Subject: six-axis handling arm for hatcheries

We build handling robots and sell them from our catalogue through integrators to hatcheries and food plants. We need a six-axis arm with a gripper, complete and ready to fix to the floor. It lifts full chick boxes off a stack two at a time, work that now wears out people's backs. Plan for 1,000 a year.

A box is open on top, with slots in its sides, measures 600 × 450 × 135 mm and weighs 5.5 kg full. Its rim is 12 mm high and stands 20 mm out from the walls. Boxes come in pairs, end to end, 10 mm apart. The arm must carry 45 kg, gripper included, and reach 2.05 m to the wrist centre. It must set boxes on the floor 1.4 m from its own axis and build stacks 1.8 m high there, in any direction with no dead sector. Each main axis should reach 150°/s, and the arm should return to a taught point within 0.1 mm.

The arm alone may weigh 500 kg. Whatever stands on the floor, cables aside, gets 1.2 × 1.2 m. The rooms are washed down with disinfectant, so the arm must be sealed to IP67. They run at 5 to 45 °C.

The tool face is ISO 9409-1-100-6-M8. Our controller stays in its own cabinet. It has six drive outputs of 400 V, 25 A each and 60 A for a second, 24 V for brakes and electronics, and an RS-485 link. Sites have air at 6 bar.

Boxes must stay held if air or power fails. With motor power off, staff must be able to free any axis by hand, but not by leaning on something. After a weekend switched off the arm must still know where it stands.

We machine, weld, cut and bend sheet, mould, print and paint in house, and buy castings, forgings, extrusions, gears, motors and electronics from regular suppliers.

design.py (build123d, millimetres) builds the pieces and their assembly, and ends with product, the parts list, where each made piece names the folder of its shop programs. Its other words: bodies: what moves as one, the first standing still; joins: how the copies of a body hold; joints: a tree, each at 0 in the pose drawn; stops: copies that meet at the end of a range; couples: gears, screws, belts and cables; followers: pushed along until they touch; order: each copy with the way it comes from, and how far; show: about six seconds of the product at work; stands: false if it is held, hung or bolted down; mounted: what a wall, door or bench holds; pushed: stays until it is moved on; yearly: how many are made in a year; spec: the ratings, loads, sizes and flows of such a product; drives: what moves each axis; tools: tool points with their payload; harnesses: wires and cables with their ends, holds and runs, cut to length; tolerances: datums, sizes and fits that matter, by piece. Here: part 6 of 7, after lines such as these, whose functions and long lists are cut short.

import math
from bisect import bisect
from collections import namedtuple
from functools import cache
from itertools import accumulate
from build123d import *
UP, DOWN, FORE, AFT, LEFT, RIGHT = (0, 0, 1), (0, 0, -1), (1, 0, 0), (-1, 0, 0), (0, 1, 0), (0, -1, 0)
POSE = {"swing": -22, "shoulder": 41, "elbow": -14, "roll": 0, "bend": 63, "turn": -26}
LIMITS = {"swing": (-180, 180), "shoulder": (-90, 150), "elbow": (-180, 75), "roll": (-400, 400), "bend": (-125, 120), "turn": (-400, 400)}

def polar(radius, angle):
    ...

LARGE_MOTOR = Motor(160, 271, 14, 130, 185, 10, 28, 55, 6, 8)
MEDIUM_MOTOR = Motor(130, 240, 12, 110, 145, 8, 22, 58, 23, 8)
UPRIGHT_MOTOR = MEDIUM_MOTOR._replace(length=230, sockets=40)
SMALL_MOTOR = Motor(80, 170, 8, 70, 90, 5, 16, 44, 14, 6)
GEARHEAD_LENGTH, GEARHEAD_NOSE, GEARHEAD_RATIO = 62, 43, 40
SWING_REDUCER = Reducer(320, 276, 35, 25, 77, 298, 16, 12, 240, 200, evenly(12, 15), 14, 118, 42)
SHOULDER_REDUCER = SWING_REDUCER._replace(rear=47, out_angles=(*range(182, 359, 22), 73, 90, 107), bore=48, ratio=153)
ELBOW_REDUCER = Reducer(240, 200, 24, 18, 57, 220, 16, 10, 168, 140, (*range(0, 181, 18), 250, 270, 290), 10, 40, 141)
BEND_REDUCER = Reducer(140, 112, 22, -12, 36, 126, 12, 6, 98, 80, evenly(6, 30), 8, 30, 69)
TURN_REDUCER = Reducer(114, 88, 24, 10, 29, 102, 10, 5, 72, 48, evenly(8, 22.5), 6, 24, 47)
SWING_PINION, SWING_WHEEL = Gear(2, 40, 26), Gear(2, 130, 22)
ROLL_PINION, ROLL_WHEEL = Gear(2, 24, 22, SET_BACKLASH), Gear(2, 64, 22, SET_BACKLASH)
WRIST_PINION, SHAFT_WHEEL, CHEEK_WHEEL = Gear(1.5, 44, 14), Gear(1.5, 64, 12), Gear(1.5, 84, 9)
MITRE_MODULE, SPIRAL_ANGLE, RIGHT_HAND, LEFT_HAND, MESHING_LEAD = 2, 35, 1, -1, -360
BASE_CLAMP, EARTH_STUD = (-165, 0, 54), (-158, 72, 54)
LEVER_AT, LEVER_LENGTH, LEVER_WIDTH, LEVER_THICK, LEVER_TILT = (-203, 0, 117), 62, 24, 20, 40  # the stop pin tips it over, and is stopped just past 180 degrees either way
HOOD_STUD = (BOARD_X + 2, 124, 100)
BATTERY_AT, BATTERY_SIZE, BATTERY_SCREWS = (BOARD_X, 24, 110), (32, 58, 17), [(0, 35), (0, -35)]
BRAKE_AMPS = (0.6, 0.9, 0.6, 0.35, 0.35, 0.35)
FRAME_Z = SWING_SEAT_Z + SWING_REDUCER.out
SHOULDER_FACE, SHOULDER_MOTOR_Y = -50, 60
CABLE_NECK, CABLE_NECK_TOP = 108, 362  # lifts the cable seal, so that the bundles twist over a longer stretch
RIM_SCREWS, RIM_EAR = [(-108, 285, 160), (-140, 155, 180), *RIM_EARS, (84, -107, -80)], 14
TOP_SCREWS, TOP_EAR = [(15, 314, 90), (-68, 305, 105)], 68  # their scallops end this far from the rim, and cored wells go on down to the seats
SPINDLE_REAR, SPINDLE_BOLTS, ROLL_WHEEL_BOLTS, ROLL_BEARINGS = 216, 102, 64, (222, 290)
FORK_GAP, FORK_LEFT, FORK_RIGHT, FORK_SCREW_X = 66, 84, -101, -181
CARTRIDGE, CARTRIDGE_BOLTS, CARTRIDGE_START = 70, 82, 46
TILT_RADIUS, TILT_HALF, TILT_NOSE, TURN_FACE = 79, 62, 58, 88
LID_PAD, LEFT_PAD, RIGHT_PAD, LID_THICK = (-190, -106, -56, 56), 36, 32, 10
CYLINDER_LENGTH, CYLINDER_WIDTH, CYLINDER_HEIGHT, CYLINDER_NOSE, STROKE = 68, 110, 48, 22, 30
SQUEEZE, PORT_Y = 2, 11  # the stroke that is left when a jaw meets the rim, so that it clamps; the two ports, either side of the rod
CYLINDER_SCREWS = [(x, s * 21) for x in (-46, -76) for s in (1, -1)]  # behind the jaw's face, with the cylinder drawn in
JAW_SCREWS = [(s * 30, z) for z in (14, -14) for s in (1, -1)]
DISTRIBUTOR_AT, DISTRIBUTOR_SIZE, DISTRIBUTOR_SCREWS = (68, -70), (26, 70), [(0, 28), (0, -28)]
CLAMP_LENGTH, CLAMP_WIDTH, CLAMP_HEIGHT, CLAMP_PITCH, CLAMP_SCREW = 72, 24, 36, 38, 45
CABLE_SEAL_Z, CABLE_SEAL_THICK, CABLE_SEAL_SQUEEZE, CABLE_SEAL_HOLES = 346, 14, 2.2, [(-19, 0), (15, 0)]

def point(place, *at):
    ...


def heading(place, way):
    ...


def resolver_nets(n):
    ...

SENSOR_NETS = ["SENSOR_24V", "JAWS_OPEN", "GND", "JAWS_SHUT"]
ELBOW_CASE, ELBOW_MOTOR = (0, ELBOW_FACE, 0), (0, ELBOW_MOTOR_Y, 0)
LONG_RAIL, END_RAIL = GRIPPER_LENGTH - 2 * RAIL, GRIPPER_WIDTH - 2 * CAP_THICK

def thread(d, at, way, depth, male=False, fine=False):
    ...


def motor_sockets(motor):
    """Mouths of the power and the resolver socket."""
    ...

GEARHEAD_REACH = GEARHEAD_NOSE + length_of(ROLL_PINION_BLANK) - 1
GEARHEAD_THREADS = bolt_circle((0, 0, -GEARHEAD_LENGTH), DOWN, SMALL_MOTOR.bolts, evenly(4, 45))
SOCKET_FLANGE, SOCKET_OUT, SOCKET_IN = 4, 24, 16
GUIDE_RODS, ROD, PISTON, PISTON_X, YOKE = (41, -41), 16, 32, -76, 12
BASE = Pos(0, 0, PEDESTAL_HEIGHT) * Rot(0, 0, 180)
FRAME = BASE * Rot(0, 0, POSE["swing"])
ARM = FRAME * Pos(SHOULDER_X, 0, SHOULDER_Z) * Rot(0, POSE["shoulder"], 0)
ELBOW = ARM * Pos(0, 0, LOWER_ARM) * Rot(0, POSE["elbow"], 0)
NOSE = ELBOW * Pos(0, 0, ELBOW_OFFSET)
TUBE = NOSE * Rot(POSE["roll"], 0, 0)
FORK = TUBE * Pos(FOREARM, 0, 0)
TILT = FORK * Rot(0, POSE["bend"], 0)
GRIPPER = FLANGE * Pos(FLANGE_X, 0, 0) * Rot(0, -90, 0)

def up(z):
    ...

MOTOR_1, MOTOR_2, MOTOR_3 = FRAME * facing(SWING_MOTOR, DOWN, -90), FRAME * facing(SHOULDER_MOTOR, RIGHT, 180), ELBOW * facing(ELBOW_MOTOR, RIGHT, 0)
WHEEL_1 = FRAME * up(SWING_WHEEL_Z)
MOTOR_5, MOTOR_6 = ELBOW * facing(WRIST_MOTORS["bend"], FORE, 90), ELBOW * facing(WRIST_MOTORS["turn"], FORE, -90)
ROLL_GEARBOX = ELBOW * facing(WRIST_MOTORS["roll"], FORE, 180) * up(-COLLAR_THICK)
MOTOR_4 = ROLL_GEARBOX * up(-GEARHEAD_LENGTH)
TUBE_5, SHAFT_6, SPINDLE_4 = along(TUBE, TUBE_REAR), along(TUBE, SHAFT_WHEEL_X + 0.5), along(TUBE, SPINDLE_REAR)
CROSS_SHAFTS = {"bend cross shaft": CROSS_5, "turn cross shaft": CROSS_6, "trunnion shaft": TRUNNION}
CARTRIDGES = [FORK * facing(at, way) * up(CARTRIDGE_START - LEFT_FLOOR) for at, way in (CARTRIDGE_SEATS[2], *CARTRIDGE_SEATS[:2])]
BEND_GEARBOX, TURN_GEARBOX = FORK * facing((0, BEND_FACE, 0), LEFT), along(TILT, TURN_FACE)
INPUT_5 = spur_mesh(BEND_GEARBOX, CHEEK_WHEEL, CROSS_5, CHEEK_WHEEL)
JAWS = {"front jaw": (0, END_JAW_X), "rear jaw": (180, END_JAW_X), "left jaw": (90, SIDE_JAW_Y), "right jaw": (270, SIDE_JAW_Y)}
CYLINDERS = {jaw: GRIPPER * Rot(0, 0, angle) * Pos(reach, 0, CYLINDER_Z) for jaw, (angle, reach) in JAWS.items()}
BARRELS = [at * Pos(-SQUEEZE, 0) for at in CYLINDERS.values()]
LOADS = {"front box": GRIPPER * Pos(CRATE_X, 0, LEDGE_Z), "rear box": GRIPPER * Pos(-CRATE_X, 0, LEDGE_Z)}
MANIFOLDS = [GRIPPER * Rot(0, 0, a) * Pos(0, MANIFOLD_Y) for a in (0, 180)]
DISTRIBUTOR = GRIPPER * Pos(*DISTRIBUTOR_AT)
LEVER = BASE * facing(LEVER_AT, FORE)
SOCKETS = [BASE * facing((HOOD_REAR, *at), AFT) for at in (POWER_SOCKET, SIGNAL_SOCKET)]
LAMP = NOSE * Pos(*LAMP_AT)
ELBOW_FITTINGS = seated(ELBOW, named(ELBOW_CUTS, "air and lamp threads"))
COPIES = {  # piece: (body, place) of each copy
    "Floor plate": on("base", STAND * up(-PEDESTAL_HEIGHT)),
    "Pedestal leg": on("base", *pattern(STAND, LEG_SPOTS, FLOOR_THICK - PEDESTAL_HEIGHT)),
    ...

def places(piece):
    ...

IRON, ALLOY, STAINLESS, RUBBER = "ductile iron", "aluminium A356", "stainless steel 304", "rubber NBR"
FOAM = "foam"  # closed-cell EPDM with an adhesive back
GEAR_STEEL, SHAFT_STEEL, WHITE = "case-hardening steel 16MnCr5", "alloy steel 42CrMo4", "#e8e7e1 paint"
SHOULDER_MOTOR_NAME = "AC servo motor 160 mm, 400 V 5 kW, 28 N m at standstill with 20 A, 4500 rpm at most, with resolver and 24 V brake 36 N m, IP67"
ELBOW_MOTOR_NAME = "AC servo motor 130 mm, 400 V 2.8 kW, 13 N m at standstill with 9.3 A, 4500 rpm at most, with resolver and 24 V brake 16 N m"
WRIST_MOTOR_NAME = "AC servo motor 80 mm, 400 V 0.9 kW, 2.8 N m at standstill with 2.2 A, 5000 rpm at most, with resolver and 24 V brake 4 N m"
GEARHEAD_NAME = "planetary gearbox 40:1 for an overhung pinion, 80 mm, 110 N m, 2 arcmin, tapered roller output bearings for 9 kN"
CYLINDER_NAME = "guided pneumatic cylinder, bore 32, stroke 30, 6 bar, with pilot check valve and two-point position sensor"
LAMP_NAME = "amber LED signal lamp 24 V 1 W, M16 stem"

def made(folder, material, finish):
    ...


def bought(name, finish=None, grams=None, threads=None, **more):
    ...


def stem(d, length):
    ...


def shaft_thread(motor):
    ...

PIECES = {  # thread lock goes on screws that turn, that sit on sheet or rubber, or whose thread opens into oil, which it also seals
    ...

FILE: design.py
    "Shoulder motor stator": bought(SHOULDER_MOTOR_NAME, "copper", 8360),
    "Shoulder motor brake": bought(SHOULDER_MOTOR_NAME, "blackened steel", 2640),
    "Shoulder motor resolver": bought(SHOULDER_MOTOR_NAME, "brass", 660),
    "Shoulder motor rotor": bought(SHOULDER_MOTOR_NAME, "steel", 4840, shaft_thread(LARGE_MOTOR)),
    "Elbow motor housing": bought(ELBOW_MOTOR_NAME, "black paint", 3000),
    "Elbow motor stator": bought(ELBOW_MOTOR_NAME, "copper", 4560),
    "Elbow motor brake": bought(ELBOW_MOTOR_NAME, "blackened steel", 1440),
    "Elbow motor resolver": bought(ELBOW_MOTOR_NAME, "brass", 360),
    "Elbow motor rotor": bought(ELBOW_MOTOR_NAME, "steel", 2640, shaft_thread(MEDIUM_MOTOR)),
    "Wrist motor housing": bought(WRIST_MOTOR_NAME, "black paint", 1000),
    "Wrist motor stator": bought(WRIST_MOTOR_NAME, "copper", 1520),
    "Wrist motor brake": bought(WRIST_MOTOR_NAME, "blackened steel", 480),
    "Wrist motor resolver": bought(WRIST_MOTOR_NAME, "brass", 120),
    "Wrist motor rotor": bought(WRIST_MOTOR_NAME, "steel", 880, shaft_thread(SMALL_MOTOR)),
    "Large motor O ring": bought("ORING 135x2.5"),
    "Medium motor O ring": bought("ORING 115x2.5"),
    "Small motor O ring": bought("ORING 73x1.5"),
    "Large motor screw, thread lock": bought("ISO4762 M10x35", WHITE),

    "Medium motor screw": bought("ISO4762 M8x25", WHITE),
    "Small motor screw, thread lock": bought("ISO4762 M5x16"),
    "Roll motor screw, thread lock": bought("ISO4762 M5x16"),
    "Roll gearbox case": bought(GEARHEAD_NAME, "steel", 2300, [thread(SMALL_MOTOR.screw, at, DOWN, 12) for at in GEARHEAD_THREADS]),
    "Roll gearbox input": bought(GEARHEAD_NAME, "steel", 450),
    "Roll gearbox output": bought(GEARHEAD_NAME, "steel", 750, [thread(8, (0, 0, GEARHEAD_REACH), UP, 20)]),
    "Eccentric bush": made("eccentric_bush", "steel C45", "steel"),
    "Bush O ring": bought("ORING 65.3x1.5"),
    "Gearbox screw, thread lock": bought("ISO4762 M8x35"),
    "Swing wheel": made("swing_wheel", GEAR_STEEL, "steel"),
    "Swing wheel screw, thread lock": bought("ISO4762 M6x20"),
    "Swing pinion": made("swing_pinion", GEAR_STEEL, "steel"),
    "Roll pinion": made("roll_pinion", GEAR_STEEL, "steel"),
    "Wrist pinion": made("wrist_pinion", GEAR_STEEL, "steel"),
    "Large end washer": bought("large washer ISO 7094 M8", "steel", 13),
    "Large end screw, thread lock": bought("ISO4762 M8x20"),
    "Medium end washer": bought("large washer ISO 7094 M6", "steel", 5),
    "Medium end screw, thread lock": bought("ISO4762 M6x16"),
    "Small end washer": bought("shaft end washer 4.3 x 16 x 1.5", "steel", 2),
    "Small end screw, thread lock": bought("ISO4762 M4x10"),
    "Swing seal": bought("rotary shaft seal 80 x 100 x 10", "black rubber", 45, material="rubber FKM"),
    "Cable seal": bought("split round cable seal for an 84 mm bore, two openings, IP67", "black rubber", 80, material="rubber EPDM"),
    "Stop pin": made("stop_pin", SHAFT_STEEL, "zinc steel"),
    "Stop pin screw": bought("ISO4762 M12x100"),
    "Oil plug": bought("oil plug DIN 908 M12 x 1.5 with bonded seal", "blackened steel", 14, [stem(12, 10)]),
    "Cable bracket": made("cable_bracket", "mild steel S235", WHITE),
    "Bracket screw, thread lock": bought("ISO4762 M6x16"),
    "Base clamp": bought("twin cable clamp DIN 3015-3, medium bores, with cover plate", "#d8d8d2 plastic", 60),
    "Trunk clamp": bought("twin cable clamp DIN 3015-3, large bores, with cover plate", "#d8d8d2 plastic", 60),
    "Arm clamp": bought("twin cable clamp DIN 3015-3, small bores, with cover plate", "#d8d8d2 plastic", 60),
    "Base clamp bolt": bought("ISO4017 M6x45"),
    "Clamp screw": bought("ISO4762 M6x45"),
    "Clamp lock nut": bought("ISO4035 M6"),
    "Lower arm": made("lower_arm", IRON, WHITE),
    "Buffer": made("buffer", RUBBER, "#ece6d2 rubber"),
    "Buffer bush": made("buffer_bush", SHAFT_STEEL, "zinc steel"),
    "Buffer washer": bought("ISO7089 M10", WHITE),
    "Buffer screw": bought("ISO4762 M10x65", WHITE),
    "Elbow housing": made("elbow_housing", ALLOY, WHITE),
    "Elbow cover": made("elbow_cover", ALLOY, WHITE),
    "Cover gasket": made("cover_gasket", FOAM, "grey rubber"),
    "Front gasket": made("front_gasket", FOAM, "grey rubber"),
    "Cover spacer": bought("spacer ring 6.4 x 10 x 2", "stainless steel", 0.7),
    "Cover rim screw, thread lock": bought("ISO4762 M6x25", "stainless steel"),
    "Cover ear screw, thread lock": bought("ISO4762 M6x25", "stainless steel"),
    "Cover lobe screw, thread lock": bought("ISO4762 M6x30", "stainless steel"),
    "Harness gland": bought("barrier cable gland M25 x 1.5, IP68, resin-filled between the cables", "black plastic", 40, [stem(25, 10)]),
    "Signal gland": bought("barrier cable gland M25 x 1.5 with reducing insert, IP68, resin-filled between the cables", "black plastic", 40, [stem(25, 10)]),
    "Lamp gland": bought("cable gland M12 x 1.5, IP68, for 2 to 5 mm", "black plastic", 8, [stem(12, 10)]),
    "Sensor bulkhead": bought("M8 bulkhead feed-through, 4 contacts, M12 x 1.5, IP67", "nickel", 20, [stem(12, 22)]),
    "Elbow nose": made("elbow_nose", ALLOY, WHITE),
    "Nose screw": bought("ISO4762 M8x30", WHITE),
    "Dowel": bought("ISO2338 8x20"),
    "Diamond dowel": bought("diamond locating pin 8 x 20, hardened", "blackened steel", 7),
    "Lamp bracket": made("lamp_bracket", STAINLESS, "stainless steel"),
    "Lamp bracket screw, thread lock": bought("ISO4762 M5x12", "stainless steel"),
    "Lamp body": bought(LAMP_NAME, "white plastic", 60, [thread(16, (0, 0, 0), UP, 12, True)]),
    "Lamp lens": bought(LAMP_NAME, "#f2d41c plastic", 8),
    "Lamp nut": bought("ISO4035 M16"),
    "Roll bearing outer ring": bought("tapered roller bearing 32916, 80 x 110 x 20", "steel", 364),
    "Roll bearing inner ring": bought("tapered roller bearing 32916, 80 x 110 x 20", "steel", 196),
    "Tube bearing outer ring": bought("ball bearing 6906-2RS, 30 x 47 x 9", "steel", 32),
    "Tube bearing inner ring": bought("ball bearing 6906-2RS, 30 x 47 x 9", "steel", 18),
    "Shaft bearing outer ring": bought("ball bearing 6802-2RS, 15 x 24 x 5", "steel", 5),
    "Shaft bearing inner ring": bought("ball bearing 6802-2RS, 15 x 24 x 5", "steel", 3),
    "Cross bearing outer ring": bought("angular contact ball bearing 7201-2RS, 12 x 32 x 10", "steel", 24),
    "Cross bearing inner ring": bought("angular contact ball bearing 7201-2RS, 12 x 32 x 10", "steel", 13),
    "Trunnion bearing outer ring": bought("ball bearing 6814 C3, 70 x 90 x 10", "steel", 91),
    "Trunnion bearing inner ring": bought("ball bearing 6814 C3, 70 x 90 x 10", "steel", 49),
    "Roll seal": bought("rotary shaft seal 120 x 140 x 12", "black rubber", 80, material="rubber FKM"),
    "Tube seal": bought("rotary shaft seal 34 x 44 x 7", "black rubber", 8, material="rubber FKM"),
    "Shaft seal": bought("rotary shaft seal 15 x 22 x 5", "black rubber", 2, material="rubber FKM"),
    "Trunnion seal": bought("rotary shaft seal 70 x 90 x 7, with dust lip", "black rubber", 30, material="rubber FKM"),
    "Forearm spindle": made("forearm_spindle", SHAFT_STEEL, "steel"),
    "Spindle screw": bought("ISO4762 M8x30"),
    "Roll shim": bought("laminated peel shim 80 x 88", "steel", 4),
    "Roll wheel": made("roll_wheel", GEAR_STEEL, "steel"),
    "Roll wheel screw, thread lock": bought("ISO4762 M6x35"),
    "Forearm": made("forearm", IRON, WHITE),
    "Drive tube": made("drive_tube", SHAFT_STEEL, "steel"),
    "Tube wheel": made("tube_wheel", GEAR_STEEL, "steel"),
    "Tube key": bought("parallel key DIN 6885-3 A 6 x 4 x 10", "steel", 2),
    "Retaining ring": bought("single-turn spiral retaining ring for a 30 mm shaft, 0.7 thick", "blackened steel", 1, flexible=True),
    "Drive shaft": made("drive_shaft", SHAFT_STEEL, "steel"),
    "Shaft shim": bought("shim pack 15 x 18, five leaves of 0.1", "steel", 0.3),
    "Shaft wheel": made("shaft_wheel", GEAR_STEEL, "steel"),
    "Tube mitre gear": bought("hardened and ground spiral mitre gear, module 2, 32 teeth, right hand, bore 30", "steel", 260),
    "Bend mitre gear": bought("hardened and ground spiral mitre gear, module 2, 32 teeth, left hand, bore 12", "steel", 240),
    "Small mitre gear": bought("hardened and ground spiral mitre gear, module 2, 20 teeth, left hand, bore 12", "steel", 65),
    "Mating mitre gear": bought("hardened and ground spiral mitre gear, module 2, 20 teeth, right hand, bore 12", "steel", 65),
    "Mitre shim": bought("shim pack DIN 988 12 x 18, in steps of 0.05", "steel", 0.5),
    "Preload shim": bought("precision shim 12 x 18, in steps of 0.01", "steel", 0.5),
    "Tube shim": bought("shim pack 30 x 36, ten leaves of 0.1", "steel", 2.4),
    "Wrist O ring": bought("ORING 85x2.5"),
    "Wrist fork": made("wrist_fork", ALLOY, WHITE),
    "Fork screw": bought("ISO4762 M8x35"),
    "Bearing cartridge": made("bearing_cartridge", SHAFT_STEEL, "steel"),
    "Trunnion O ring": bought("ORING 65.5x2.5"),
    "Cartridge screw, thread lock": bought("ISO4762 M5x16"),
    "Cross shaft": made("cross_shaft", SHAFT_STEEL, "steel"),
    "Shaft key": bought("parallel key DIN 6885 A 4 x 4 x 10", "steel", 1),
    "Mitre spacer": made("mitre_spacer", "steel C45", "steel"),
    "Cheek wheel": made("cheek_wheel", GEAR_STEEL, "steel"),
    "Wrist gasket": made("wrist_gasket", RUBBER, "grey rubber"),
    "Left wrist cover": made("left_wrist_cover", ALLOY, WHITE),
    "Right wrist cover": made("right_wrist_cover", ALLOY, WHITE),
    "Wrist cover screw, thread lock": bought("ISO4762 M4x20", WHITE),
    "Tilting housing": made("tilting_housing", IRON, WHITE),
    "Tool flange": made("tool_flange", SHAFT_STEEL, "nickel"),
    "Flange screw, thread lock": bought("ISO4762 M6x16"),
    "Pilot disc": made("pilot_disc", "aluminium 6061-T6", "aluminium"),
    "Centre plate": made("centre_plate", "aluminium 6061-T6", "aluminium"),
    "Tool screw": bought("ISO4762 M8x25", "stainless steel"),
    "Long rail": made("long_rail", "aluminium 6063-T6", "aluminium"),
    "End rail": made("end_rail", "aluminium 6063-T6", "aluminium"),
    "Rail cap": bought("end cap for 40 x 40 slotted profile", "black plastic", 6, material="PP"),
    "End cylinder plate": made("end_cylinder_plate", "aluminium 6061-T6", "aluminium"),
    "Side cylinder plate": made("side_cylinder_plate", "aluminium 6061-T6", "aluminium"),
    "Slot nut": bought("T-slot nut M6 for an 8 mm slot", "stainless steel", 12, [thread(6, (0, 0, -0.5), UP, 8.5)]),
    "Rail screw": bought("ISO4762 M6x16", "stainless steel"),
    "Centre plate screw": bought("ISO4762 M6x20", "stainless steel"),
    "Cylinder body": bought(CYLINDER_NAME, "aluminium", 900, [thread(6, (x, y, CYLINDER_HEIGHT / 2), UP, 11) for x, y in CYLINDER_SCREWS]),
    "Cylinder rod": bought(CYLINDER_NAME, "chrome", 650, [thread(6, (0, y, z), FORE, YOKE) for y, z in JAW_SCREWS]),
    "Cylinder screw": bought("ISO4762 M6x16", "stainless steel"),
    "End jaw": made("end_jaw", STAINLESS, "stainless steel"),
    "Side jaw": made("side_jaw", STAINLESS, "stainless steel"),
    "Jaw screw, thread lock": bought("ISO4762 M6x12", "stainless steel"),
    "Centre stop": made("centre_stop", "aluminium 6061-T6", "aluminium"),
    "Centre stop screw, thread lock": bought("ISO4762 M5x12", "stainless steel"),
    "Air manifold": bought("push-in air manifold, one inlet, four outlets", "black plastic", 45),
    "Manifold screw": bought("ISO4762 M5x30", "stainless steel"),
    "Sensor distributor": bought("M8 sensor distributor 24 V, four ports, two AND channels, IP67", "black plastic", 70),
    "Distributor screw": bought("ISO4762 M5x30", "stainless steel"),
    "Hose strap": made("hose_strap", STAINLESS, "stainless steel"),
    "Hose strap screw, thread lock": bought("ISO4762 M5x10", "stainless steel"),
    "Hose block": bought("twin push-in elbow block, 6 to 4 mm hose, with M8 feed-through", "aluminium", 55),
    "Hose block screw": bought("ISO4762 M6x35", "stainless steel"),
    "Chick box": bought("chick box 600 x 450 x 135", "#f0ebe0 plastic", 1500, material="HDPE", prop=True),
}


def copies(piece, *numbers):
    return [f"{piece}-{n}" for n in numbers or range(1, len(COPIES[piece]) + 1)]


def place_of(copy):
    piece, _, number = copy.rpartition("-")
    return places(piece)[int(number) - 1]


BODIES = {}
for piece_name, piece_copies in COPIES.items():
    for copy_name, (body_name, _) in zip(copies(piece_name), piece_copies):
        BODIES.setdefault(body_name, []).append(copy_name)


# ---------------------------------------------------------------- joints and gearing
def axis(name, fixed, moving, link, at, way):
    return {"name": name, "type": "hinge", "on": fixed, "moves": moving, "at": point(link, *at), "axis": heading(link, way), "range": [end - POSE[name] for end in LIMITS[name]]}


def spindle(body, fixed, place):
    return {"name": body, "type": "hinge", "on": fixed, "moves": body, "at": point(place, 0, 0, 0), "axis": heading(place, UP)}


JAW_RANGE = [-SQUEEZE, STROKE - SQUEEZE]
JAWS_OPEN, LIFT = dict.fromkeys(JAWS, JAW_RANGE[1]), 200
JOINTS = [
    axis("swing", "base", "frame", BASE, (0, 0, FRAME_Z), UP),
    axis("shoulder", "frame", "lower arm", ARM, (0, SHOULDER_FACE, 0), LEFT),
    axis("elbow", "lower arm", "elbow housing", ELBOW, ELBOW_CASE, LEFT),
    axis("roll", "elbow housing", "forearm", NOSE, (ROLL_BEARINGS[1], 0, 0), FORE),
    axis("bend", "forearm", "tilting housing", FORK, (0, 0, 0), LEFT),
    axis("turn", "tilting housing", "gripper", TILT, (TURN_FACE, 0, 0), FORE),
    spindle("swing wheel", "frame", WHEEL_1), spindle("swing rotor", "frame", MOTOR_1), spindle("shoulder rotor", "frame", MOTOR_2),
    spindle("elbow rotor", "elbow housing", MOTOR_3), spindle("roll pinion", "elbow housing", ROLL_GEARBOX), spindle("roll rotor", "elbow housing", MOTOR_4),
    spindle("bend input", "forearm", INPUT_5), spindle("turn input", "tilting housing", TURN_GEARBOX),
    *(spindle(body, "forearm", place * up(CARTRIDGE_START)) for body, place in CROSS_SHAFTS.items()),
    spindle("drive tube", "forearm", SPINDLE_4), spindle("drive shaft", "forearm", TUBE_5),
    spindle("bend rotor", "elbow housing", MOTOR_5), spindle("turn rotor", "elbow housing", MOTOR_6),
    *({"name": jaw, "type": "slide", "on": "gripper", "moves": jaw, "at": point(at, 0, 0, 0), "axis": heading(at, FORE), "range": JAW_RANGE} for jaw, at in CYLINDERS.items()),
    {**spindle("stop lever", "base", LEVER), "range": [0, 2 * LEVER_TILT]},
    *({"name": box, "type": "slide", "on": "gripper", "moves": box, "at": point(at, 0, 0, 0), "axis": heading(at, DOWN), "range": [0, LIFT], "loose": True,
       "after": JAWS_OPEN} for box, at in LOADS.items())]


def geared(follows, drive, ratio, follower, driver, **more):
    return {"follows": follows, "drive": drive, "ratio": ratio, "between": [follower, driver], **more}


WRIST_STAGE = -SHAFT_WHEEL.teeth / WRIST_PINION.teeth
COUPLES = [
    geared("swing wheel", "swing", -SWING_REDUCER.ratio, "Swing reducer centre gear-1", "Swing reducer carrier-1", unit=True),
    geared("swing rotor", "swing wheel", SWING_WHEEL.teeth / SWING_PINION.teeth, "Swing pinion-1", "Swing wheel-1"),
    geared("shoulder rotor", "shoulder", -SHOULDER_REDUCER.ratio, "Shoulder reducer input gear-1", "Shoulder reducer carrier-1", unit=True),
    geared("elbow rotor", "elbow", ELBOW_REDUCER.ratio, "Elbow reducer input gear-1", "Elbow reducer carrier-1", unit=True),
    geared("roll pinion", "roll", -ROLL_WHEEL.teeth / ROLL_PINION.teeth, "Roll pinion-1", "Roll wheel-1"),
    geared("roll rotor", "roll pinion", GEARHEAD_RATIO, "Roll gearbox input-1", "Roll gearbox output-1", unit=True),
    geared("bend input", "bend", -BEND_REDUCER.ratio, "Bend reducer input shaft-1", "Bend reducer carrier-1", unit=True),
    geared("bend cross shaft", "bend input", 1, "Cheek wheel-1", "Cheek wheel-4"),
    geared("drive tube", "bend cross shaft", 1, "Tube mitre gear-1", "Bend mitre gear-1"),
    geared("bend rotor", "drive tube", WRIST_STAGE, "Wrist pinion-1", "Tube wheel-1"),
    geared("turn input", "turn", -TURN_REDUCER.ratio, "Turn reducer input shaft-1", "Turn reducer carrier-1", unit=True),
    geared("trunnion shaft", "turn input", -1, "Small mitre gear-2", "Mating mitre gear-1"),
    geared("turn cross shaft", "trunnion shaft", -1, "Cheek wheel-2", "Cheek wheel-3"),
    geared("drive shaft", "turn cross shaft", 1, "Mating mitre gear-2", "Small mitre gear-1"),
    geared("turn rotor", "drive shaft", WRIST_STAGE, "Wrist pinion-2", "Shaft wheel-1")]


def drive(joint, motor, number, rated, peak, speed, **more):
    return {"joint": joint, "by": [f"{motor} motor stator-{number}", f"{motor} motor rotor-{number}"], "rated": rated, "peak": peak, "speed": speed, "brake": True, **more}


DRIVES = [  # rated: motor x ratio x 0.8, or the reducer's rating if that is less; the turn motor goes with roll as well as with bend
    drive("swing", "Swing", 1, 1420, 3550, 175), drive("shoulder", "Shoulder", 1, 3420, 7000, 175), drive("elbow", "Elbow", 1, 1400, 3500, 175),  # the controller caps the shoulder's peak, to spare the swing bearing
    drive("roll", "Wrist", 1, 235, 480, 250), drive("bend", "Wrist", 2, 220, 480, 250, **{"with": "roll"}), drive("turn", "Wrist", 3, 120, 240, 360, **{"with": "bend"}),
    *({"joint": jaw, "by": [f"Cylinder body-{n}", f"Cylinder rod-{n}"], "rated": 360, "peak": 480, "speed": 200} for n, jaw in enumerate(JAWS, 1))]

# ---------------------------------------------------------------- joins: TIG fillet welds on the pedestal, and pressed rings, pins and seals
# Pins (m6) and lip seals are drawn at their nominal size, without the oversize that they are sold with
# A film of anaerobic flange sealant, which is not drawn, seals the nose to the elbow housing
JOINS = [
    *([leg, plate_copy, "weld"] for leg in copies("Pedestal leg") for plate_copy in ("Floor plate-1", "Pedestal top-1")),
    *([apron, f"Pedestal leg-{n}", "weld"] for apron, legs in (("Side apron-1", (3, 4)), ("Side apron-2", (1, 2)), ("End apron-1", (2, 3)), ("End apron-2", (1, 4))) for n in legs),
    *([apron, "Pedestal top-1", "weld"] for apron in copies("Side apron") + copies("End apron")),
    *([f"Box strap-{n}", f"End apron-{(n + 1) // 2}", "weld"] for n in (1, 2, 3, 4)),
    *([pin, "Pedestal top-1", "press"] for pin in ("Guide pin-1", "Diamond guide pin-1")),
    ["Dowel-1", "Elbow housing-1", "press"], ["Diamond dowel-1", "Elbow housing-1", "press"], ["Dowel-2", "Tool flange-1", "press"],
    ["Swing seal-1", "Turning frame-1", "press"], ["Cable seal-1", "Turning frame-1", "press"], ["Roll seal-1", "Elbow nose-1", "press"],
    ["Tube seal-1", "Forearm spindle-1", "press"], ["Tube seal-2", "Forearm-1", "press"], ["Trunnion seal-1", "Tilting housing-1", "press"],
    *([seal, "Drive tube-1", "press"] for seal in copies("Shaft seal")),
    *([f"Roll bearing outer ring-{n}", "Elbow nose-1", "press"] for n in (1, 2)),
    *([f"Roll bearing inner ring-{n}", "Forearm spindle-1", "press"] for n in (1, 2)),
    *([f"Shaft bearing outer ring-{n}", "Drive tube-1", "press"] for n in (1, 2)),
    *([f"Shaft bearing inner ring-{n}", "Drive shaft-1", "press"] for n in (1, 2)),
    *([f"Cross bearing outer ring-{n}", f"Bearing cartridge-{(n + 1) // 2}", "press"] for n in range(1, 7)),
    ["Tube bearing outer ring-2", "Forearm-1", "press"],
    ["Roll wheel-1", "Forearm spindle-1", "press"], ["Trunnion bearing outer ring-1", "Tilting housing-1", "press"],
    ["Trunnion bearing inner ring-1", "Bearing cartridge-3", "glue"],  # a slip fit with retaining compound
    # the two gaskets are stuck to the cover on the bench, and bonded to each other at both corners into one endless seal
    ["Cover gasket-1", "Elbow cover-1", "glue"], ["Front gasket-1", "Elbow cover-1", "glue"], ["Front gasket-1", "Cover gasket-1", "glue"],
    *([spacer, "Cover gasket-1" if k < len(RIM_SCREWS + TOP_SCREWS) else "Front gasket-1", "glue"] for k, spacer in enumerate(copies("Cover spacer"))),
    *([plunger, "Connector housing-1", "press"] for plunger in copies("Button plunger")),
    ["Release sign-1", "Connector housing-1", "glue"],
    *([f"Rail cap-{n}", f"End rail-{rail_number}", "press"] for n, rail_number in enumerate((2, 1, 1, 2), 1))]


# ---------------------------------------------------------------- order of assembly
def bring(names, link, way, travel):
    return {"put": names, "from": heading(link, way), "travel": travel}


def put(piece, *numbers, way=UP, travel=100):
    """Copies of a piece, which come in along one of their own axes."""
    return bring(copies(piece, *numbers), place_of(copies(piece, *numbers)[0]), way, travel)


def threaded_in(names, link, *moves):
    return {"put": names, "path": [heading(link, move) for move in moves]}


def unit(name, number=1, way=UP, travel=100):
    """All the parts of a bought unit but a reducer's input gear, which comes with the motor."""
    names = [f"{piece}-{number}" for piece in COPIES if piece.startswith(name) and not piece.endswith(("O ring", "screw", "input gear"))]
    return bring(names, place_of(names[0]), way, travel)


def group(name, link, way, travel, *steps, **words):
    return [{"group": name, "steps": list(steps)}, bring([f"@{name}"], link, way, travel) | words]


def retained(size, number):
    return [put(f"{size} end washer", number, travel=30), put(f"{size} end screw, thread lock", number, travel=30)]


def cartridge(n, mitre):
    """A cross shaft with its bearings and mitre gear is built on the bench, and goes in from the side, turning as the spiral teeth enter."""
    return [*group(f"cartridge {n}", CARTRIDGES[n - 1], UP, 120,
                   put("Bearing cartridge", n), put("Trunnion O ring", n, way=DOWN),
                   unit("Cross bearing", 2 * n - 1, DOWN), put("Cross shaft", n), put("Preload shim", n), unit("Cross bearing", 2 * n),
                   *([put("Mitre spacer", n - 1, way=DOWN)] if n > 1 else []), put("Mitre shim", n, way=DOWN),
                   put("Shaft key", 2 * n - 1, 2 * n), put(*mitre, way=DOWN), *retained("Small", 2 * n - 1), lead=MESHING_LEAD, at=point(CARTRIDGES[n - 1], 0, 0, 0)),
            put("Cartridge screw, thread lock", *range(4 * n - 3, 4 * n + 1)), put("Cheek wheel", n, way=DOWN), *retained("Small", 2 * n)]


def cylinder(n):
    return [unit("Cylinder", n, DOWN), put("Cylinder screw", *range(4 * n - 3, 4 * n + 1)),
            put("End jaw" if n < 3 else "Side jaw", (n - 1) % 2 + 1, way=LEFT), put("Jaw screw, thread lock", *range(4 * n - 3, 4 * n + 1)),
            *([put("Centre stop", n - 2, way=AFT), put("Centre stop screw, thread lock", 2 * n - 5, 2 * n - 4)] if n > 2 else [])]


def slotted_rail(piece, number, nuts):
    return group(f"{piece.lower()} {number}", GRIPPER, UP, 100, put(piece, number), *(put("Slot nut", n, way=way, travel=LONG_RAIL) for n, way in nuts))


PEDESTAL_STEPS = [
    put("Floor plate"), put("Pedestal leg"), put("Side apron", 1), put("Side apron", 2), put("End apron", 1), put("End apron", 2), put("Pedestal top"),
    put("Box strap", 1, 2), put("Box strap", 3, 4), put("Guide pin"), put("Diamond guide pin"),
    put("Junction box"), put("Box screw", 1, 2, 3, 4), put("Valve box"), put("Box screw", 5, 6, 7, 8),
    put("Jaw valve", travel=150), put("Valve screw", travel=150), put("Box gland", 1, 2, travel=30), put("Box gland", 3, 4, 5, travel=30)]
SWING_STEPS = [
    *group("base and frame", BASE, UP, 200,
           put("Turning frame"), put("Swing seal", way=DOWN, travel=200),
           *group("swing reducer", FRAME, DOWN, 200, unit("Swing reducer"), put("Large reducer O ring", 1, way=DOWN), put("Base O ring", way=DOWN), put("Swing wheel"), put("Swing wheel screw, thread lock")),
           put("Large case screw", *range(1, 17)), put("Stop pin"), put("Stop pin screw"),
           *group("base", BASE, DOWN, 200, put("Base"), bring(["Stop lever-1"], BASE, UP, 100), put("Lever screw", travel=130), put("Drain valve"), put("Test plug")), put("Swing carrier screw"),
           *group("sleeve", BASE, DOWN, 350, put("Cable sleeve"), put("Sleeve O ring", travel=250)), put("Sleeve screw"), put("Base clamp"), put("Earth stud", 1)),
    *group("swing motor", FRAME, UP, 150, unit("Swing motor"), put("Medium motor O ring", 1), put("Swing pinion", way=DOWN), *retained("Large", 1)),
    put("Medium motor screw", 1, 2, 3, 4, travel=280), put("Oil plug", 1, 2, 3, 4, 5, 6)]
SHOULDER_STEPS = [
    *group("shoulder reducer", FRAME, RIGHT, 200, unit("Shoulder reducer"), put("Large reducer O ring", 2, way=DOWN)), put("Large case screw", *range(17, 33)),
    *group("lower arm", FRAME, RIGHT, 200, put("Lower arm"), put("Buffer bush"), put("Buffer"), put("Buffer washer"), put("Buffer screw")),
    put("Shoulder carrier screw", travel=170),
    *group("shoulder motor", FRAME, LEFT, 150, unit("Shoulder motor"), put("Large motor O ring"), put("Shoulder reducer input gear"), put("Input gear screw, thread lock", 1)),
    put("Large motor screw, thread lock", travel=300)]
FOREARM_STEPS = [
    put("Forearm"), put("Forearm spindle", way=DOWN), put("Sealing washer", *range(1, 13), travel=150), put("Spindle screw", travel=150), put("Roll bearing inner ring", 2, way=DOWN, travel=120),
    # the cups of the tapered bearings are pressed into the nose on the bench, and the cones onto the spindle
    *group("nose", TUBE, AFT, 150, put("Elbow nose"), put("Roll bearing outer ring", 2), put("Roll bearing outer ring", 1, way=DOWN), put("Roll seal")),
    put("Roll bearing inner ring", 1, way=DOWN),
    put("Tube seal", 2, way=DOWN), unit("Tube bearing", 2), put("Drive tube", way=DOWN, travel=650), put("Tube seal", 1, way=DOWN), unit("Tube bearing", 1, DOWN),
    put("Tube shim", 1, way=DOWN), put("Tube key"), put("Roll shim", way=DOWN), put("Roll wheel", way=DOWN),
    put("Roll wheel screw, thread lock"), put("Tube wheel", way=DOWN), put("Retaining ring", 1), put("Tube mitre gear", way=DOWN), put("Tube shim", 2, way=DOWN), put("Retaining ring", 2),
    put("Drive shaft", way=DOWN, travel=700), put("Shaft seal", 1, way=DOWN), put("Shaft seal", 2, way=DOWN), unit("Shaft bearing", 1, DOWN), unit("Shaft bearing", 2), put("Shaft key", 7),
    put("Shaft shim"), put("Mitre shim", 5, way=DOWN), threaded_in(["Shaft key-8"], SHAFT_6, (3, 0, 0), (0, 0, 60)),
    put("Shaft wheel", way=DOWN), *retained("Small", 9), put("Mating mitre gear", 2, way=DOWN), *retained("Small", 10)]
ELBOW_STEPS = [
    *group("elbow housing", ELBOW, LEFT, 200,
           put("Elbow housing"), put("Dowel", 1), put("Diamond dowel"), put("Harness gland"), put("Signal gland"), put("Lamp gland"), put("Sensor bulkhead"), put("Air bulkhead", 3, 4), put("Oil plug", 11, 12),
           *group("elbow reducer", ELBOW, RIGHT, 100, unit("Elbow reducer"), put("Elbow reducer O ring", way=DOWN)), put("Elbow case screw")),
    put("Elbow carrier screw", travel=130),
    *group("elbow motor", ELBOW, LEFT, 350, unit("Elbow motor"), put("Medium motor O ring", 2), put("Elbow reducer input gear"), put("Input gear screw, thread lock", 2)),
    put("Medium motor screw", 5, 6, 7, 8, travel=280),
    *group("forearm", TUBE, FORE, 120, *FOREARM_STEPS), put("Nose screw", *range(3, 10), travel=150), threaded_in(copies("Nose screw", 1, 2), NOSE, (70, 0, 0), (0, 0, 250)),
    put("Oil plug", 7, 8),
    *group("eccentric bush", TUBE, AFT, 400, put("Eccentric bush"), put("Bush O ring")),
    *group("roll gearbox", TUBE, AFT, 400, unit("Roll gearbox"), put("Small motor O ring", 1), put("Roll pinion", way=DOWN), *retained("Large", 2)),
    put("Gearbox screw, thread lock", travel=300), unit("Wrist motor", 1, DOWN, 400),
    put("Roll motor screw, thread lock", travel=260),
    *group("bend motor", TUBE, AFT, 400, unit("Wrist motor", 2), put("Small motor O ring", 2), put("Wrist pinion", 1, way=DOWN), *retained("Medium", 1)),
    *group("turn motor", TUBE, AFT, 400, unit("Wrist motor", 3), put("Small motor O ring", 3), put("Wrist pinion", 2), *retained("Medium", 2)), put("Small motor screw, thread lock", travel=200),
    put("Lamp bracket", way=RIGHT), put("Lamp bracket screw, thread lock"), bring(["Lamp body-1", "Lamp lens-1"], NOSE, UP, 50), put("Lamp nut", travel=30)]
WRIST_STEPS = [
    *group("fork", FORK, FORE, 100, put("Wrist fork"), put("Wrist O ring")), put("Fork screw", travel=300), *cartridge(2, ("Small mitre gear", 1)),
    *group("tilting housing", FORK, FORE, 200, put("Tilting housing"), put("Oil plug", 13), unit("Trunnion bearing"), put("Trunnion seal"),
           *group("turn reducer", TILT, FORE, 120, unit("Turn reducer"), put("Turn reducer O ring", way=DOWN), put("Mitre shim", 4, way=DOWN), put("Shaft key", 9),
                  put("Mating mitre gear", 1, way=DOWN), *retained("Small", 8)),
           put("Turn case screw"), put("Tool flange"), put("Flange screw, thread lock"), put("Dowel", 2)),
    *group("bend reducer", FORK, RIGHT, 120, unit("Bend reducer"), put("Bend reducer O ring")), *cartridge(3, ("Small mitre gear", 2)),
    # the housing now hangs on both its supports, and is swung through its range before the reducer is screwed tight
    put("Sealing washer", *range(13, 19)), put("Bend carrier screw"), put("Bend case screw, thread lock"),
    *cartridge(1, ("Bend mitre gear",)), threaded_in(["Shaft key-10"], INPUT_5, (3, 0, 0), (0, 0, -60)), put("Cheek wheel", 4, way=DOWN), *retained("Small", 7),
    put("Wrist gasket", 1), put("Wrist gasket", 2),
    put("Left wrist cover"), put("Wrist cover screw, thread lock", *range(1, 9)), put("Right wrist cover"), put("Wrist cover screw, thread lock", *range(9, 17)),
    put("Oil plug", 9, 10), put("Hose strap", way=DOWN, travel=200), put("Hose strap screw, thread lock"), put("Hose block"), put("Hose block screw")]
DRESS_STEPS = [  # the bundles are laid into the open clamps while the arm is on its assembly stand, where the base is reached from below
    put("Cable bracket", way=RIGHT, travel=200), put("Bracket screw, thread lock"), bring(["Trunk clamp-1"], FRAME, LEFT, 200), *(put("Arm clamp", n) for n in (1, 2, 3, 4)),
    threaded_in(["Cable seal-1"], FRAME, (0, 0, CABLE_NECK_TOP + 3 - CABLE_SEAL_Z), (0, 200, 0)),
    put("Base clamp bolt"), threaded_in(["Clamp screw-1"], FRAME, (0, 0, -CLAMP_SCREW - 4), (0, 200, 0)), put("Clamp lock nut", travel=20), *(put("Clamp screw", n) for n in (2, 3, 4, 5)),
    put("Bottom gasket", way=DOWN), put("Bottom plate", way=DOWN), put("Bottom plate screw, thread lock"),
    put("Connector gasket", way=DOWN),
    *group("connector housing", BASE, AFT, 100,
           put("Connector housing"), put("Button plunger"), put("Button guard"), put("Guard screw"), put("Release sign"),
           put("Power socket O ring"), put("Power socket"), put("Power socket screw"), put("Signal socket O ring"), put("Signal socket"), put("Signal socket screw"),
           put("Air bulkhead", 1, 2), put("Measuring board"), put("Brake release board"), put("Backup battery"), put("Earth stud", 2), put("Board screw")),
    put("Connector housing screw, thread lock", travel=130),
    {"group": "elbow cover", "steps": [put("Elbow cover"), put("Front gasket"), put("Cover gasket"), put("Cover spacer", *range(1, 8), way=DOWN), put("Cover spacer", *range(8, 12))]},
    threaded_in(["@elbow cover"], ELBOW, (-3, 3, 0), (0, 300, 0)),  # it closes on both faces at once, so that neither gasket is wiped
    put("Cover rim screw, thread lock", travel=250), put("Cover ear screw, thread lock", travel=250), put("Cover lobe screw, thread lock")]
ROBOT_STEPS = [
    *group("robot", BASE, UP, 200, *SWING_STEPS, *SHOULDER_STEPS, *ELBOW_STEPS, *WRIST_STEPS, *DRESS_STEPS),
    put("Foot washer", travel=130), put("Foot screw", travel=130), put("Valve box lid")]
GRIPPER_STEPS = [
    *group("gripper", GRIPPER, DOWN, 100,
           put("Side cylinder plate"),
           *slotted_rail("Long rail", 1, [(15, FORE), (19, FORE), (1, FORE), (2, FORE), (16, AFT), (20, AFT), (10, FORE), (11, FORE)]),
           *slotted_rail("Long rail", 2, [(14, FORE), (18, FORE), (4, FORE), (5, FORE), (13, AFT), (17, AFT), (7, FORE), (8, FORE)]),
           put("End cylinder plate", way=DOWN), *slotted_rail("End rail", 1, [(3, FORE), (6, AFT)]), *slotted_rail("End rail", 2, [(9, FORE), (12, AFT)]),
           put("Rail screw"), put("Rail cap", 1, 2), put("Rail cap", 3, 4), *(step for n in (1, 2, 3, 4) for step in cylinder(n)),
           put("Centre plate"), put("Centre plate screw"), put("Pilot disc"), put("Air manifold"), put("Manifold screw"), put("Sensor distributor"), put("Distributor screw")),
    put("Tool screw"),
    {**put("Chick box", way=DOWN, travel=LIFT), "aside": {copy: heading(at, (JAW_RANGE[1], 0, 0)) for jaw, at in CYLINDERS.items() for copy in BODIES[jaw]}}]

# ---------------------------------------------------------------- wiring
# The controller stands in a cabinet of its own, and fuses each rail. Its two stop channels open the motor contactors and drop RELEASE, so that the brakes close.
# 400 V, from its six drives: 9.3, 20 and 9.3 A to motors 1 to 3 (1.4 N m/A) and 2.2 A to each of 4 to 6, and 2.5 times that for under a second, but at most 41 A to motor 2, by the power socket and the power bundle.
# Outside the castings that bundle is all jacketed 600 V cables. Their jackets end just under the cable seal, so that loose cores take the twist of axis 1 in the closed base.
# Both bundles are potted where they pass the cable seal and the glands.
# Protective earth: by a contact each of the power socket to the studs in the base and in the connector housing, and to each motor.
# RELEASE, 24 V 3.2 A, from its brake relay: by the power socket and the brake release board to the six brakes and the lamp, in the power bundle.
# +24V, 3.2 A, from its supply, backed by the 24 V battery unit that comes with the arm: by the power socket to the six brake buttons.
# SMB_24V, 0.3 A, and the RS-485 link: by the signal socket to the measuring board, which reaches each resolver by a screened cable in the signal bundle.
# The screens are earthed at that board, through its screws. Without SMB_24V its 7.2 V battery keeps it counting motor turns.
# SENSOR_24V, 0.1 A, from that board: by the signal bundle, the forearm conduit and a coiled cable to the four jaw sensors, which report all shut and all open.
# Two 24 V outputs, 0.05 A: by the valve cable to the two solenoids of the jaw valve, which stays as it is when power fails.
# Air at 6 bar: by the supply hose to that valve in the pedestal's rear box; two hoses in the signal bundle open and shut the four jaw cylinders.
# The valve's exhaust leaves by a hose of its own, which goes on to a silencer outside the washed rooms.
def end(copy, by, link, at, out, **ways):
    return {"on": copy, "by": by, "at": point(link, *at), "out": heading(link, out), **{word: heading(link, way) for word, way in ways.items()}}


def drawn_socket(n, copy, by):
    return {**end("Connector housing-1", by, SOCKETS[n], (0, 0, -SOCKET_IN), DOWN), "drawn": copy}


def via(link, *spots):
    return [list(point(link, *spot)) for spot in spots]


MOTORS = dict(enumerate(("Swing motor housing-1", "Shoulder motor housing-1", "Elbow motor housing-1", *copies("Wrist motor housing")), 1))
MOTOR_SIZES = (UPRIGHT_MOTOR, LARGE_MOTOR, MEDIUM_MOTOR, SMALL_MOTOR, SMALL_MOTOR, SMALL_MOTOR)
CLAMP_NAMES = dict(zip(("base", "bracket", "rear", "side", "foot", "head"), copies("Base clamp") + copies("Trunk clamp") + copies("Arm clamp")))


def motor_ends(socket, plugs):
    """The plugs on the six motors: round ones outside, and small housings under the elbow cover, whose crimped contacts are pushed in behind the gland."""
    ends = {}
    for (n, copy), size, (plug, rating) in zip(MOTORS.items(), MOTOR_SIZES, plugs):
        ways = {"exit": UP} if n == 1 else {"row": UP}
        ends[f"m{n}"] = {**end(copy, plug, place_of(copy), motor_sockets(size)[socket], FORE, **ways), **rating, "fitted_in_place": n > 2, "keyed": "by length and number"}
    return ends


def bundle_holds(side, gland):
    holds = {name: {"by": copy, "at": point(place_of(copy), side * CLAMP_PITCH / 2, 0, CLAMP_HEIGHT / 2), "along": heading(place_of(copy), LEFT), "after": screw}
             for (name, copy), screw in zip(CLAMP_NAMES.items(), copies("Base clamp bolt") + copies("Clamp screw"))}
    seal = {"by": "Cable seal-1", "at": point(FRAME, *CABLE_SEAL_HOLES[side < 0], CABLE_SEAL_Z + CABLE_SEAL_THICK / 2), "along": UP, "after": "Cable seal-1"}
    return {**holds, "seal": seal, "gland": gland_hold(gland)}


def gland_hold(copy):
    return {"by": copy, "at": point(place_of(copy), 0, 0, 8), "along": heading(place_of(copy), UP)}


def bulkhead_end(n, inside):
    copy = f"Air bulkhead-{n}"
    return end(copy, "fitting", place_of(copy), (0, 0, -32 if inside else 20), DOWN if inside else UP)


def sensor_bulkhead_end(inside):
    return end("Sensor bulkhead-1", "M8 4", ELBOW_FITTINGS[3], (0, 0, -32 if inside else 20), DOWN if inside else UP)


def sensor_cable(start, finish):
    return {"kind": "4x0.14 robot cable", "d": 4, "from": start, "to": finish,
            "cores": [[net, str(k), str(k), colour, 0.1] for k, (net, colour) in enumerate(zip(SENSOR_NETS, ("brown", "white", "blue", "black")), 1)]}


def hose(d, start, finish, colour="black"):
    return {"kind": f"{colour} PU hose {d}x{ {4: 2.5, 6: 4}[d]}", "d": d, "from": start, "to": finish}


def single_hose(name, d, start, finish, way, holds=None, colour="black"):
    return {"name": name, "ends": {"a": start, "b": finish}, "holds": holds or {}, "runs": [["a", *way, "b"]], "cables": [hose(d, "a", "b", colour)]}


PHASES = (("U", "black"), ("V", "brown"), ("W", "grey"), ("PE", "green-yellow"))
POWER_PLUGS = [("M23 6", {}), ("M23 6", {"mm2": 6}), ("Mini-Fit 2x5", {}), *[("Mini-Fit 2x3", {})] * 3]
M23_PHASES, M23_BRAKE = (1, 2, 6, 3), (4, 5)  # the M23 5 + PE power insert: its third contact is the leading one, bonded to the shell
Core = namedtuple("Core", "net source pin mm2 colour amps")


def phase_cores(n, mm2, amps, pins=(1, 2, 3, 4)):
    return [Core("PE" if phase == "PE" else f"{phase}{n}", f"socket.{4 * n + k - 3}", pins[k], mm2, colour, amps * (phase != "PE")) for k, (phase, colour) in enumerate(PHASES)]


def brake_cores(n, pins=(5, 6)):
    return [Core(net, f"brakes.{n + 6 * k}", pins[k], 0.25, colour, BRAKE_AMPS[n - 1]) for k, (net, colour) in enumerate(((f"BRAKE{n}", "red"), ("GND", "blue")))]


MOTOR_CABLES = [  # motor, size, diameter, cores; motor 3 has two thin cables in parallel, as one thick one wouldn't bear the loops at shoulder and elbow
    (1, "4x2.5+2x0.25", 10.5, phase_cores(1, 2.5, 9.3, M23_PHASES) + brake_cores(1, M23_BRAKE)),
    (2, "4x6+2x0.25", 14, phase_cores(2, 6, 20, M23_PHASES) + brake_cores(2, M23_BRAKE)),
    *((3, "4x0.75", 6.4, phase_cores(3, 0.75, 9.3 / 2, pins)) for pins in ((1, 2, 3, 4), (6, 7, 8, 9))), (3, "2x0.25", 4.5, brake_cores(3, (5, 10))),
    *((n, "4x0.5+2x0.25", 6.4, phase_cores(n, 0.5, 2.2) + brake_cores(n)) for n in (4, 5, 6))]
POWER_HARNESS = {  # at the elbow both bundles lie close along the hub of the lower arm, on its outer side
    "name": "Power", "after": "Arm clamp-4",
    "ends": {"socket": drawn_socket(0, "Power socket-1", "M40 30"), **motor_ends(0, POWER_PLUGS),
             **{name: {"board": "Brake release board-1", "ref": ref} for name, ref in (("supply", "J1"), ("brakes", "J2"), ("signal", "J3"))},
             "earth": end("Earth stud-1", "ring M6", BASE * up(-5), EARTH_STUD, AFT, row=DOWN),
             "bond": end("Earth stud-2", "ring M6", BASE * Pos(5, 0), HOOD_STUD, UP, row=FORE),
             "jackets": {"by": "strip", "body": "frame", "at": point(FRAME, *CABLE_SEAL_HOLES[0], CABLE_SEAL_Z - 4), "along": UP},
             "lamp": {**end("Lamp body-1", "M8 3", LAMP, (0, 0, -12), DOWN), "fitted_in_place": True}},  # IEC 61076-2-104: supply on pin 1, 0 V on pin 3

    "holds": {**bundle_holds(1, "Harness gland-1"), "outlet": gland_hold("Lamp gland-1"), "fork": {"at": point(BASE, -250, 17, 60), "along": heading(BASE, (1, 0, -0.5))}},
    "runs": [["socket", 175, "fork"], {"via": ["supply", 205, "fork"], "cover": "ties"}, ["brakes", 165, "fork"], ["signal", 155, "fork"], ["earth", 260, "socket"], ["bond", 105, "socket"],
             {"via": ["fork", 100, "base", 460, *via(BASE, (-70, -20, 28), (-12, -15, 70), (-12, -8, 200)), "jackets", 11, "seal"], "cover": "braid"},
             {"via": ["seal", 120, *via(FRAME, (-26, 18, 404)), "bracket", 435, *via(FRAME, (-70, 165, 385), (-170, 150, 320), (-238, 70, 290)), "rear",
                      370, *via(FRAME, (-212, -112, 282), (-110, -178, 275)), "side",
                      545, *via(FRAME, (100, -215, 290), (160, -285, 390)), *via(ARM, (-19, -295, 50)), "foot", 555, "head",
                      590, *via(ARM, (-20, -268, 858)), *via(ELBOW, (55, -250, 65), (165, -175, 90), (218, -78, 48)), "gland"], "cover": "orange sleeve"},
             ["bracket", 255, *via(FRAME, (-60, 135, 412), (-135, 125, 418)), "m1"],
             ["bracket", 305, *via(FRAME, (-40, 200, 450), (-25, 290, 488)), "m2"],
             {"via": ["gland", 305, *via(ELBOW, (100, 10, -5), (100, 70, -30), (118, 150, -22)), "m3"], "cover": "ties"},
             ["gland", 290, *via(ELBOW, (95, -12, 60), (40, -25, 100), (-40, -25, 106)), "m4"],
             ["gland", 490, *via(ELBOW, (95, -12, 60), (30, -15, 140), (-60, 10, 190), (-65, 55, 260), (-35, 70, 292)), "m5"],
             ["gland", 265, *via(ELBOW, (95, -12, 60), (20, -15, 140)), "m6"],
             ["gland", 305, *via(ELBOW, (95, 15, 0), (80, 90, 0), (95, 140, 32)), "outlet", 315, *via(ELBOW, (230, 156, 50), (290, 146, 150)), "lamp"]],
    "wires": [*([core.net, core.source, f"jackets.{10 * n + core.pin}", f"{core.mm2} mm2 flex 600 V {core.colour}", core.amps] for n, _, _, cores in MOTOR_CABLES for core in cores),
              *(["PE", f"socket.{pin}", f"{stud}.1", "6 mm2 flex 600 V green-yellow", 0] for pin, stud in ((29, "earth"), (30, "bond"))),
              *([net, f"socket.{24 + k}", f"supply.{k}", f"0.5 mm2 flex 600 V {colour}", amps]
                for k, (net, colour, amps) in enumerate((("+24V", "red", 3.2), ("RELEASE", "violet", 3.2), ("GND", "blue", 1.6), ("GND", "blue", 1.6)), 1))],
    "cables": [*({"kind": f"{size} PUR robot cable 600 V", "d": d, "from": "jackets", "to": f"m{n}",
                  "cores": [[core.net, str(10 * n + core.pin), str(core.pin), f"{core.colour} {core.mm2} mm2", core.amps] for core in cores]} for n, size, d, cores in MOTOR_CABLES),
               {"kind": "2x0.25 robot cable 600 V", "d": 4.5, "from": "signal", "to": "lamp", "cores": [["RELEASE", "1", "1", "brown", 0.05], ["GND", "2", "3", "blue", 0.05]]}]}

SIGNAL_HARNESS = {
    "name": "Signal and air", "after": "Arm clamp-4",
    "ends": {**motor_ends(1, [("M12 8", {})] * 2 + [("Micro-Fit 2x4", {})] * 4),
             **{f"axes{k}": {"board": "Measuring board-1", "ref": f"J{k + 2}", "keyed": "by length and number"} for k in (0, 1)},
             **{f"air{n}": bulkhead_end(n, inside=True) for n in (1, 2, 3, 4)},
             "jaws": {"board": "Measuring board-1", "ref": "J6", "keyed": "by length and number"}, "outlet": {**sensor_bulkhead_end(inside=True), "exit": heading(ELBOW, DOWN), "fitted_in_place": True}},
    "holds": bundle_holds(-1, "Signal gland-1"),
    "runs": [["axes0", 255, "base"], ["axes1", 235, "base"], ["air1", 235, "base"], ["air2", 245, "base"], ["jaws", 240, "base"],
             ["gland", 235, *via(ELBOW, (100, 40, -10), (88, 60, -60), (88, 99, -45)), "outlet"],
             {"via": ["base", 535, *via(BASE, (-100, 40, 26), (-35, 50, 26), (10, 22, 65), (15, 8, 200)), "seal", 120, *via(FRAME, (10, 18, 404)), "bracket",
                      520, *via(FRAME, (-40, 190, 372), (-165, 170, 290), (-238, 74, 256)), "rear", 370, *via(FRAME, (-212, -112, 250), (-110, -178, 242)), "side",
                      600, *via(FRAME, (130, -225, 262), (200, -300, 380)), *via(ARM, (17, -305, 50)), "foot", 555, "head",
                      630, *via(ARM, (18, -272, 848)), *via(ELBOW, (80, -268, 42), (195, -185, 75), (236, -55, 42)), "gland"], "cover": "sleeve"},
             ["bracket", 355, *via(FRAME, (-30, 165, 440), (-130, 160, 410)), "m1"], ["bracket", 280, *via(FRAME, (-5, 190, 455), (0, 262, 490)), "m2"],
             ["gland", 295, *via(ELBOW, (90, 70, 62), (105, 125, 62), (128, 160, 30)), "m3"],
             ["gland", 320, *via(ELBOW, (92, 22, 55), (50, 0, 110), (-25, -32, 130)), "m4"],
             ["gland", 540, *via(ELBOW, (92, 22, 55), (60, 8, 130), (-60, 15, 175), (-80, 65, 250), (-45, 85, 298)), "m5"],
             ["gland", 285, *via(ELBOW, (92, 22, 55), (50, 5, 115), (5, 5, 150)), "m6"],
             ["gland", 200, *via(ELBOW, (100, 36, 8), (76, 55, -10), (85, 82, 12)), "air3"], ["gland", 185, *via(ELBOW, (100, 46, 26), (78, 80, 30), (95, 110, 30)), "air4"]],
    "cables": [*({"kind": "6x0.08 screened twisted-pair robot cable", "d": 4, "from": f"axes{(n - 1) // 3}", "to": f"m{n}",
                  "cores": [[net, str((n - 1) % 3 * 7 + k), str(k), colour, 0.05] for k, (net, colour) in enumerate(zip(resolver_nets(n), ("white", "brown", "green", "yellow", "grey", "pink", "drain")), 1)]}
                 for n in MOTORS), sensor_cable("jaws", "outlet"), hose(6, "air1", "air3"), hose(6, "air2", "air4")]}

LINK_HARNESS = {
    "name": "Link", "after": "Board screw-1",
    "ends": {"socket": drawn_socket(1, "Signal socket-1", "M23 12"), "board": {"board": "Measuring board-1", "ref": "J1"}},
    "runs": [{"via": ["socket", 170, *via(BASE, (-335, 90, 66), (-328, 20, 86)), "board"], "cover": "twisted"}],
    "wires": [[net, f"socket.{k}", f"board.{k}", f"0.25 mm2 {colour}", 0.3] for k, (net, colour) in enumerate((("SMB_24V", "red"), ("LINK_A", "green"), ("GND", "blue"), ("LINK_B", "yellow")), 1)]}

BATTERY_LEAD = {
    "name": "Battery lead", "after": "Board screw-1",
    "ends": {"pack": end("Backup battery-1", "lead", place_of("Backup battery-1"), (-6, -15, BATTERY_SIZE[2]), UP), "board": {"board": "Measuring board-1", "ref": "J5", "keyed": "by length and number"}},
    "runs": [{"via": ["pack", 80, "board"], "cover": "twisted"}],
    "wires": [["CELL", "pack.1", "board.1", "0.25 mm2 red", 0.2], ["GND", "pack.2", "board.2", "0.25 mm2 black", 0.2]]}

FOREARM_HOSES = {  # the conduit hangs in a bight under the forearm; its slack for the whole roll bows out to the right, clear of the gripper
    "name": "Forearm hoses",
    "ends": {**{f"in{n}": bulkhead_end(n + 3, inside=False) for n in (0, 1)},
             **{f"out{n}": end("Hose block-1", "fitting", place_of("Hose block-1"), (-13, y, 10), AFT) for n, y in enumerate((-12, 12))},
             "elbow": sensor_bulkhead_end(inside=False), "wrist": end("Hose block-1", "M8 4", place_of("Hose block-1"), (-13, 0, 12), AFT)},
    "holds": {"start": {"by": "tape", "on": "Elbow nose-1", "at": point(NOSE, 262, -40, -111), "along": heading(NOSE, (1, -0.5, -0.12))},
              "finish": {"by": "tape", "on": "Forearm-1", "at": point(TUBE, 660, -47, -52), "along": heading(TUBE, (1, 0, 0.45))}},
    "runs": [["in0", 170, "start"], ["in1", 200, "start"], ["elbow", 185, "start"],
             {"via": ["start", 805, *via(NOSE, (400, -170, -125), (525, -282, -135), (598, -165, -115)), "finish"], "cover": "conduit 18"},
             *(["finish", length, *via(TUBE, (700, -100, 10), (690, -45, 90)), name] for name, length in (("wrist", 275), ("out0", 295), ("out1", 325)))],
    "cables": [*(hose(6, f"in{n}", f"out{n}") for n in (0, 1)), sensor_cable("elbow", "wrist")]}


def coil(start, finish, turns, radius=22):
    """Points along a coiled hose."""
    span = Vector(finish) - Vector(start)
    place = Plane(start, z_dir=span).location
    return via(place, *((*polar(radius, 60 * k), span.length * k / (6 * turns)) for k in range(6 * turns + 1)))


def coiled_hose(n, side):
    """A recoil hose from the hose block, down one cheek of the wrist, to a manifold."""
    cheek = (FORK_LEFT + LEFT_PAD if side > 0 else FORK_RIGHT - RIGHT_PAD) + 32 * side
    start = end("Hose block-1", "fitting", place_of("Hose block-1"), (4, 18 * side, 10), (0, side, 0))
    finish = end(f"Air manifold-{n}", "fitting", MANIFOLDS[n - 1], (0, 23, 10), LEFT)
    way = [2350, *via(FORK, (-180 if side > 0 else -225, 0.6 * cheek, 98)), *coil(point(FORK, -140, cheek, 80), point(MANIFOLDS[n - 1], 0, 70, 45), 14)]
    return single_hose(f"Coiled hose {n}", 4, start, finish, way, colour="blue")


COILED_CABLE = {  # it lies in the turns of the right-hand hose
    "name": "Coiled sensor cable",
    "ends": {"a": {**end("Hose block-1", "M8 4", place_of("Hose block-1"), (13, -10, 12), FORE), "exit": heading(FORK, RIGHT)},
             "b": end("Sensor distributor-1", "lead", DISTRIBUTOR, (0, -DISTRIBUTOR_SIZE[1] / 2, 14), RIGHT)},
    "runs": [["a", 2350, *via(FORK, (-160, -90, 100)), *coil(point(FORK, -132, FORK_RIGHT - RIGHT_PAD - 34, 76), point(MANIFOLDS[1], -10, 70, 50), 14), "b"]],
    "cables": [sensor_cable("a", "b")]}


def cylinder_end(number, by, y, z=0):
    return end(f"Cylinder body-{number}", by, BARRELS[number - 1], (-CYLINDER_NOSE - CYLINDER_LENGTH, y, z), AFT)
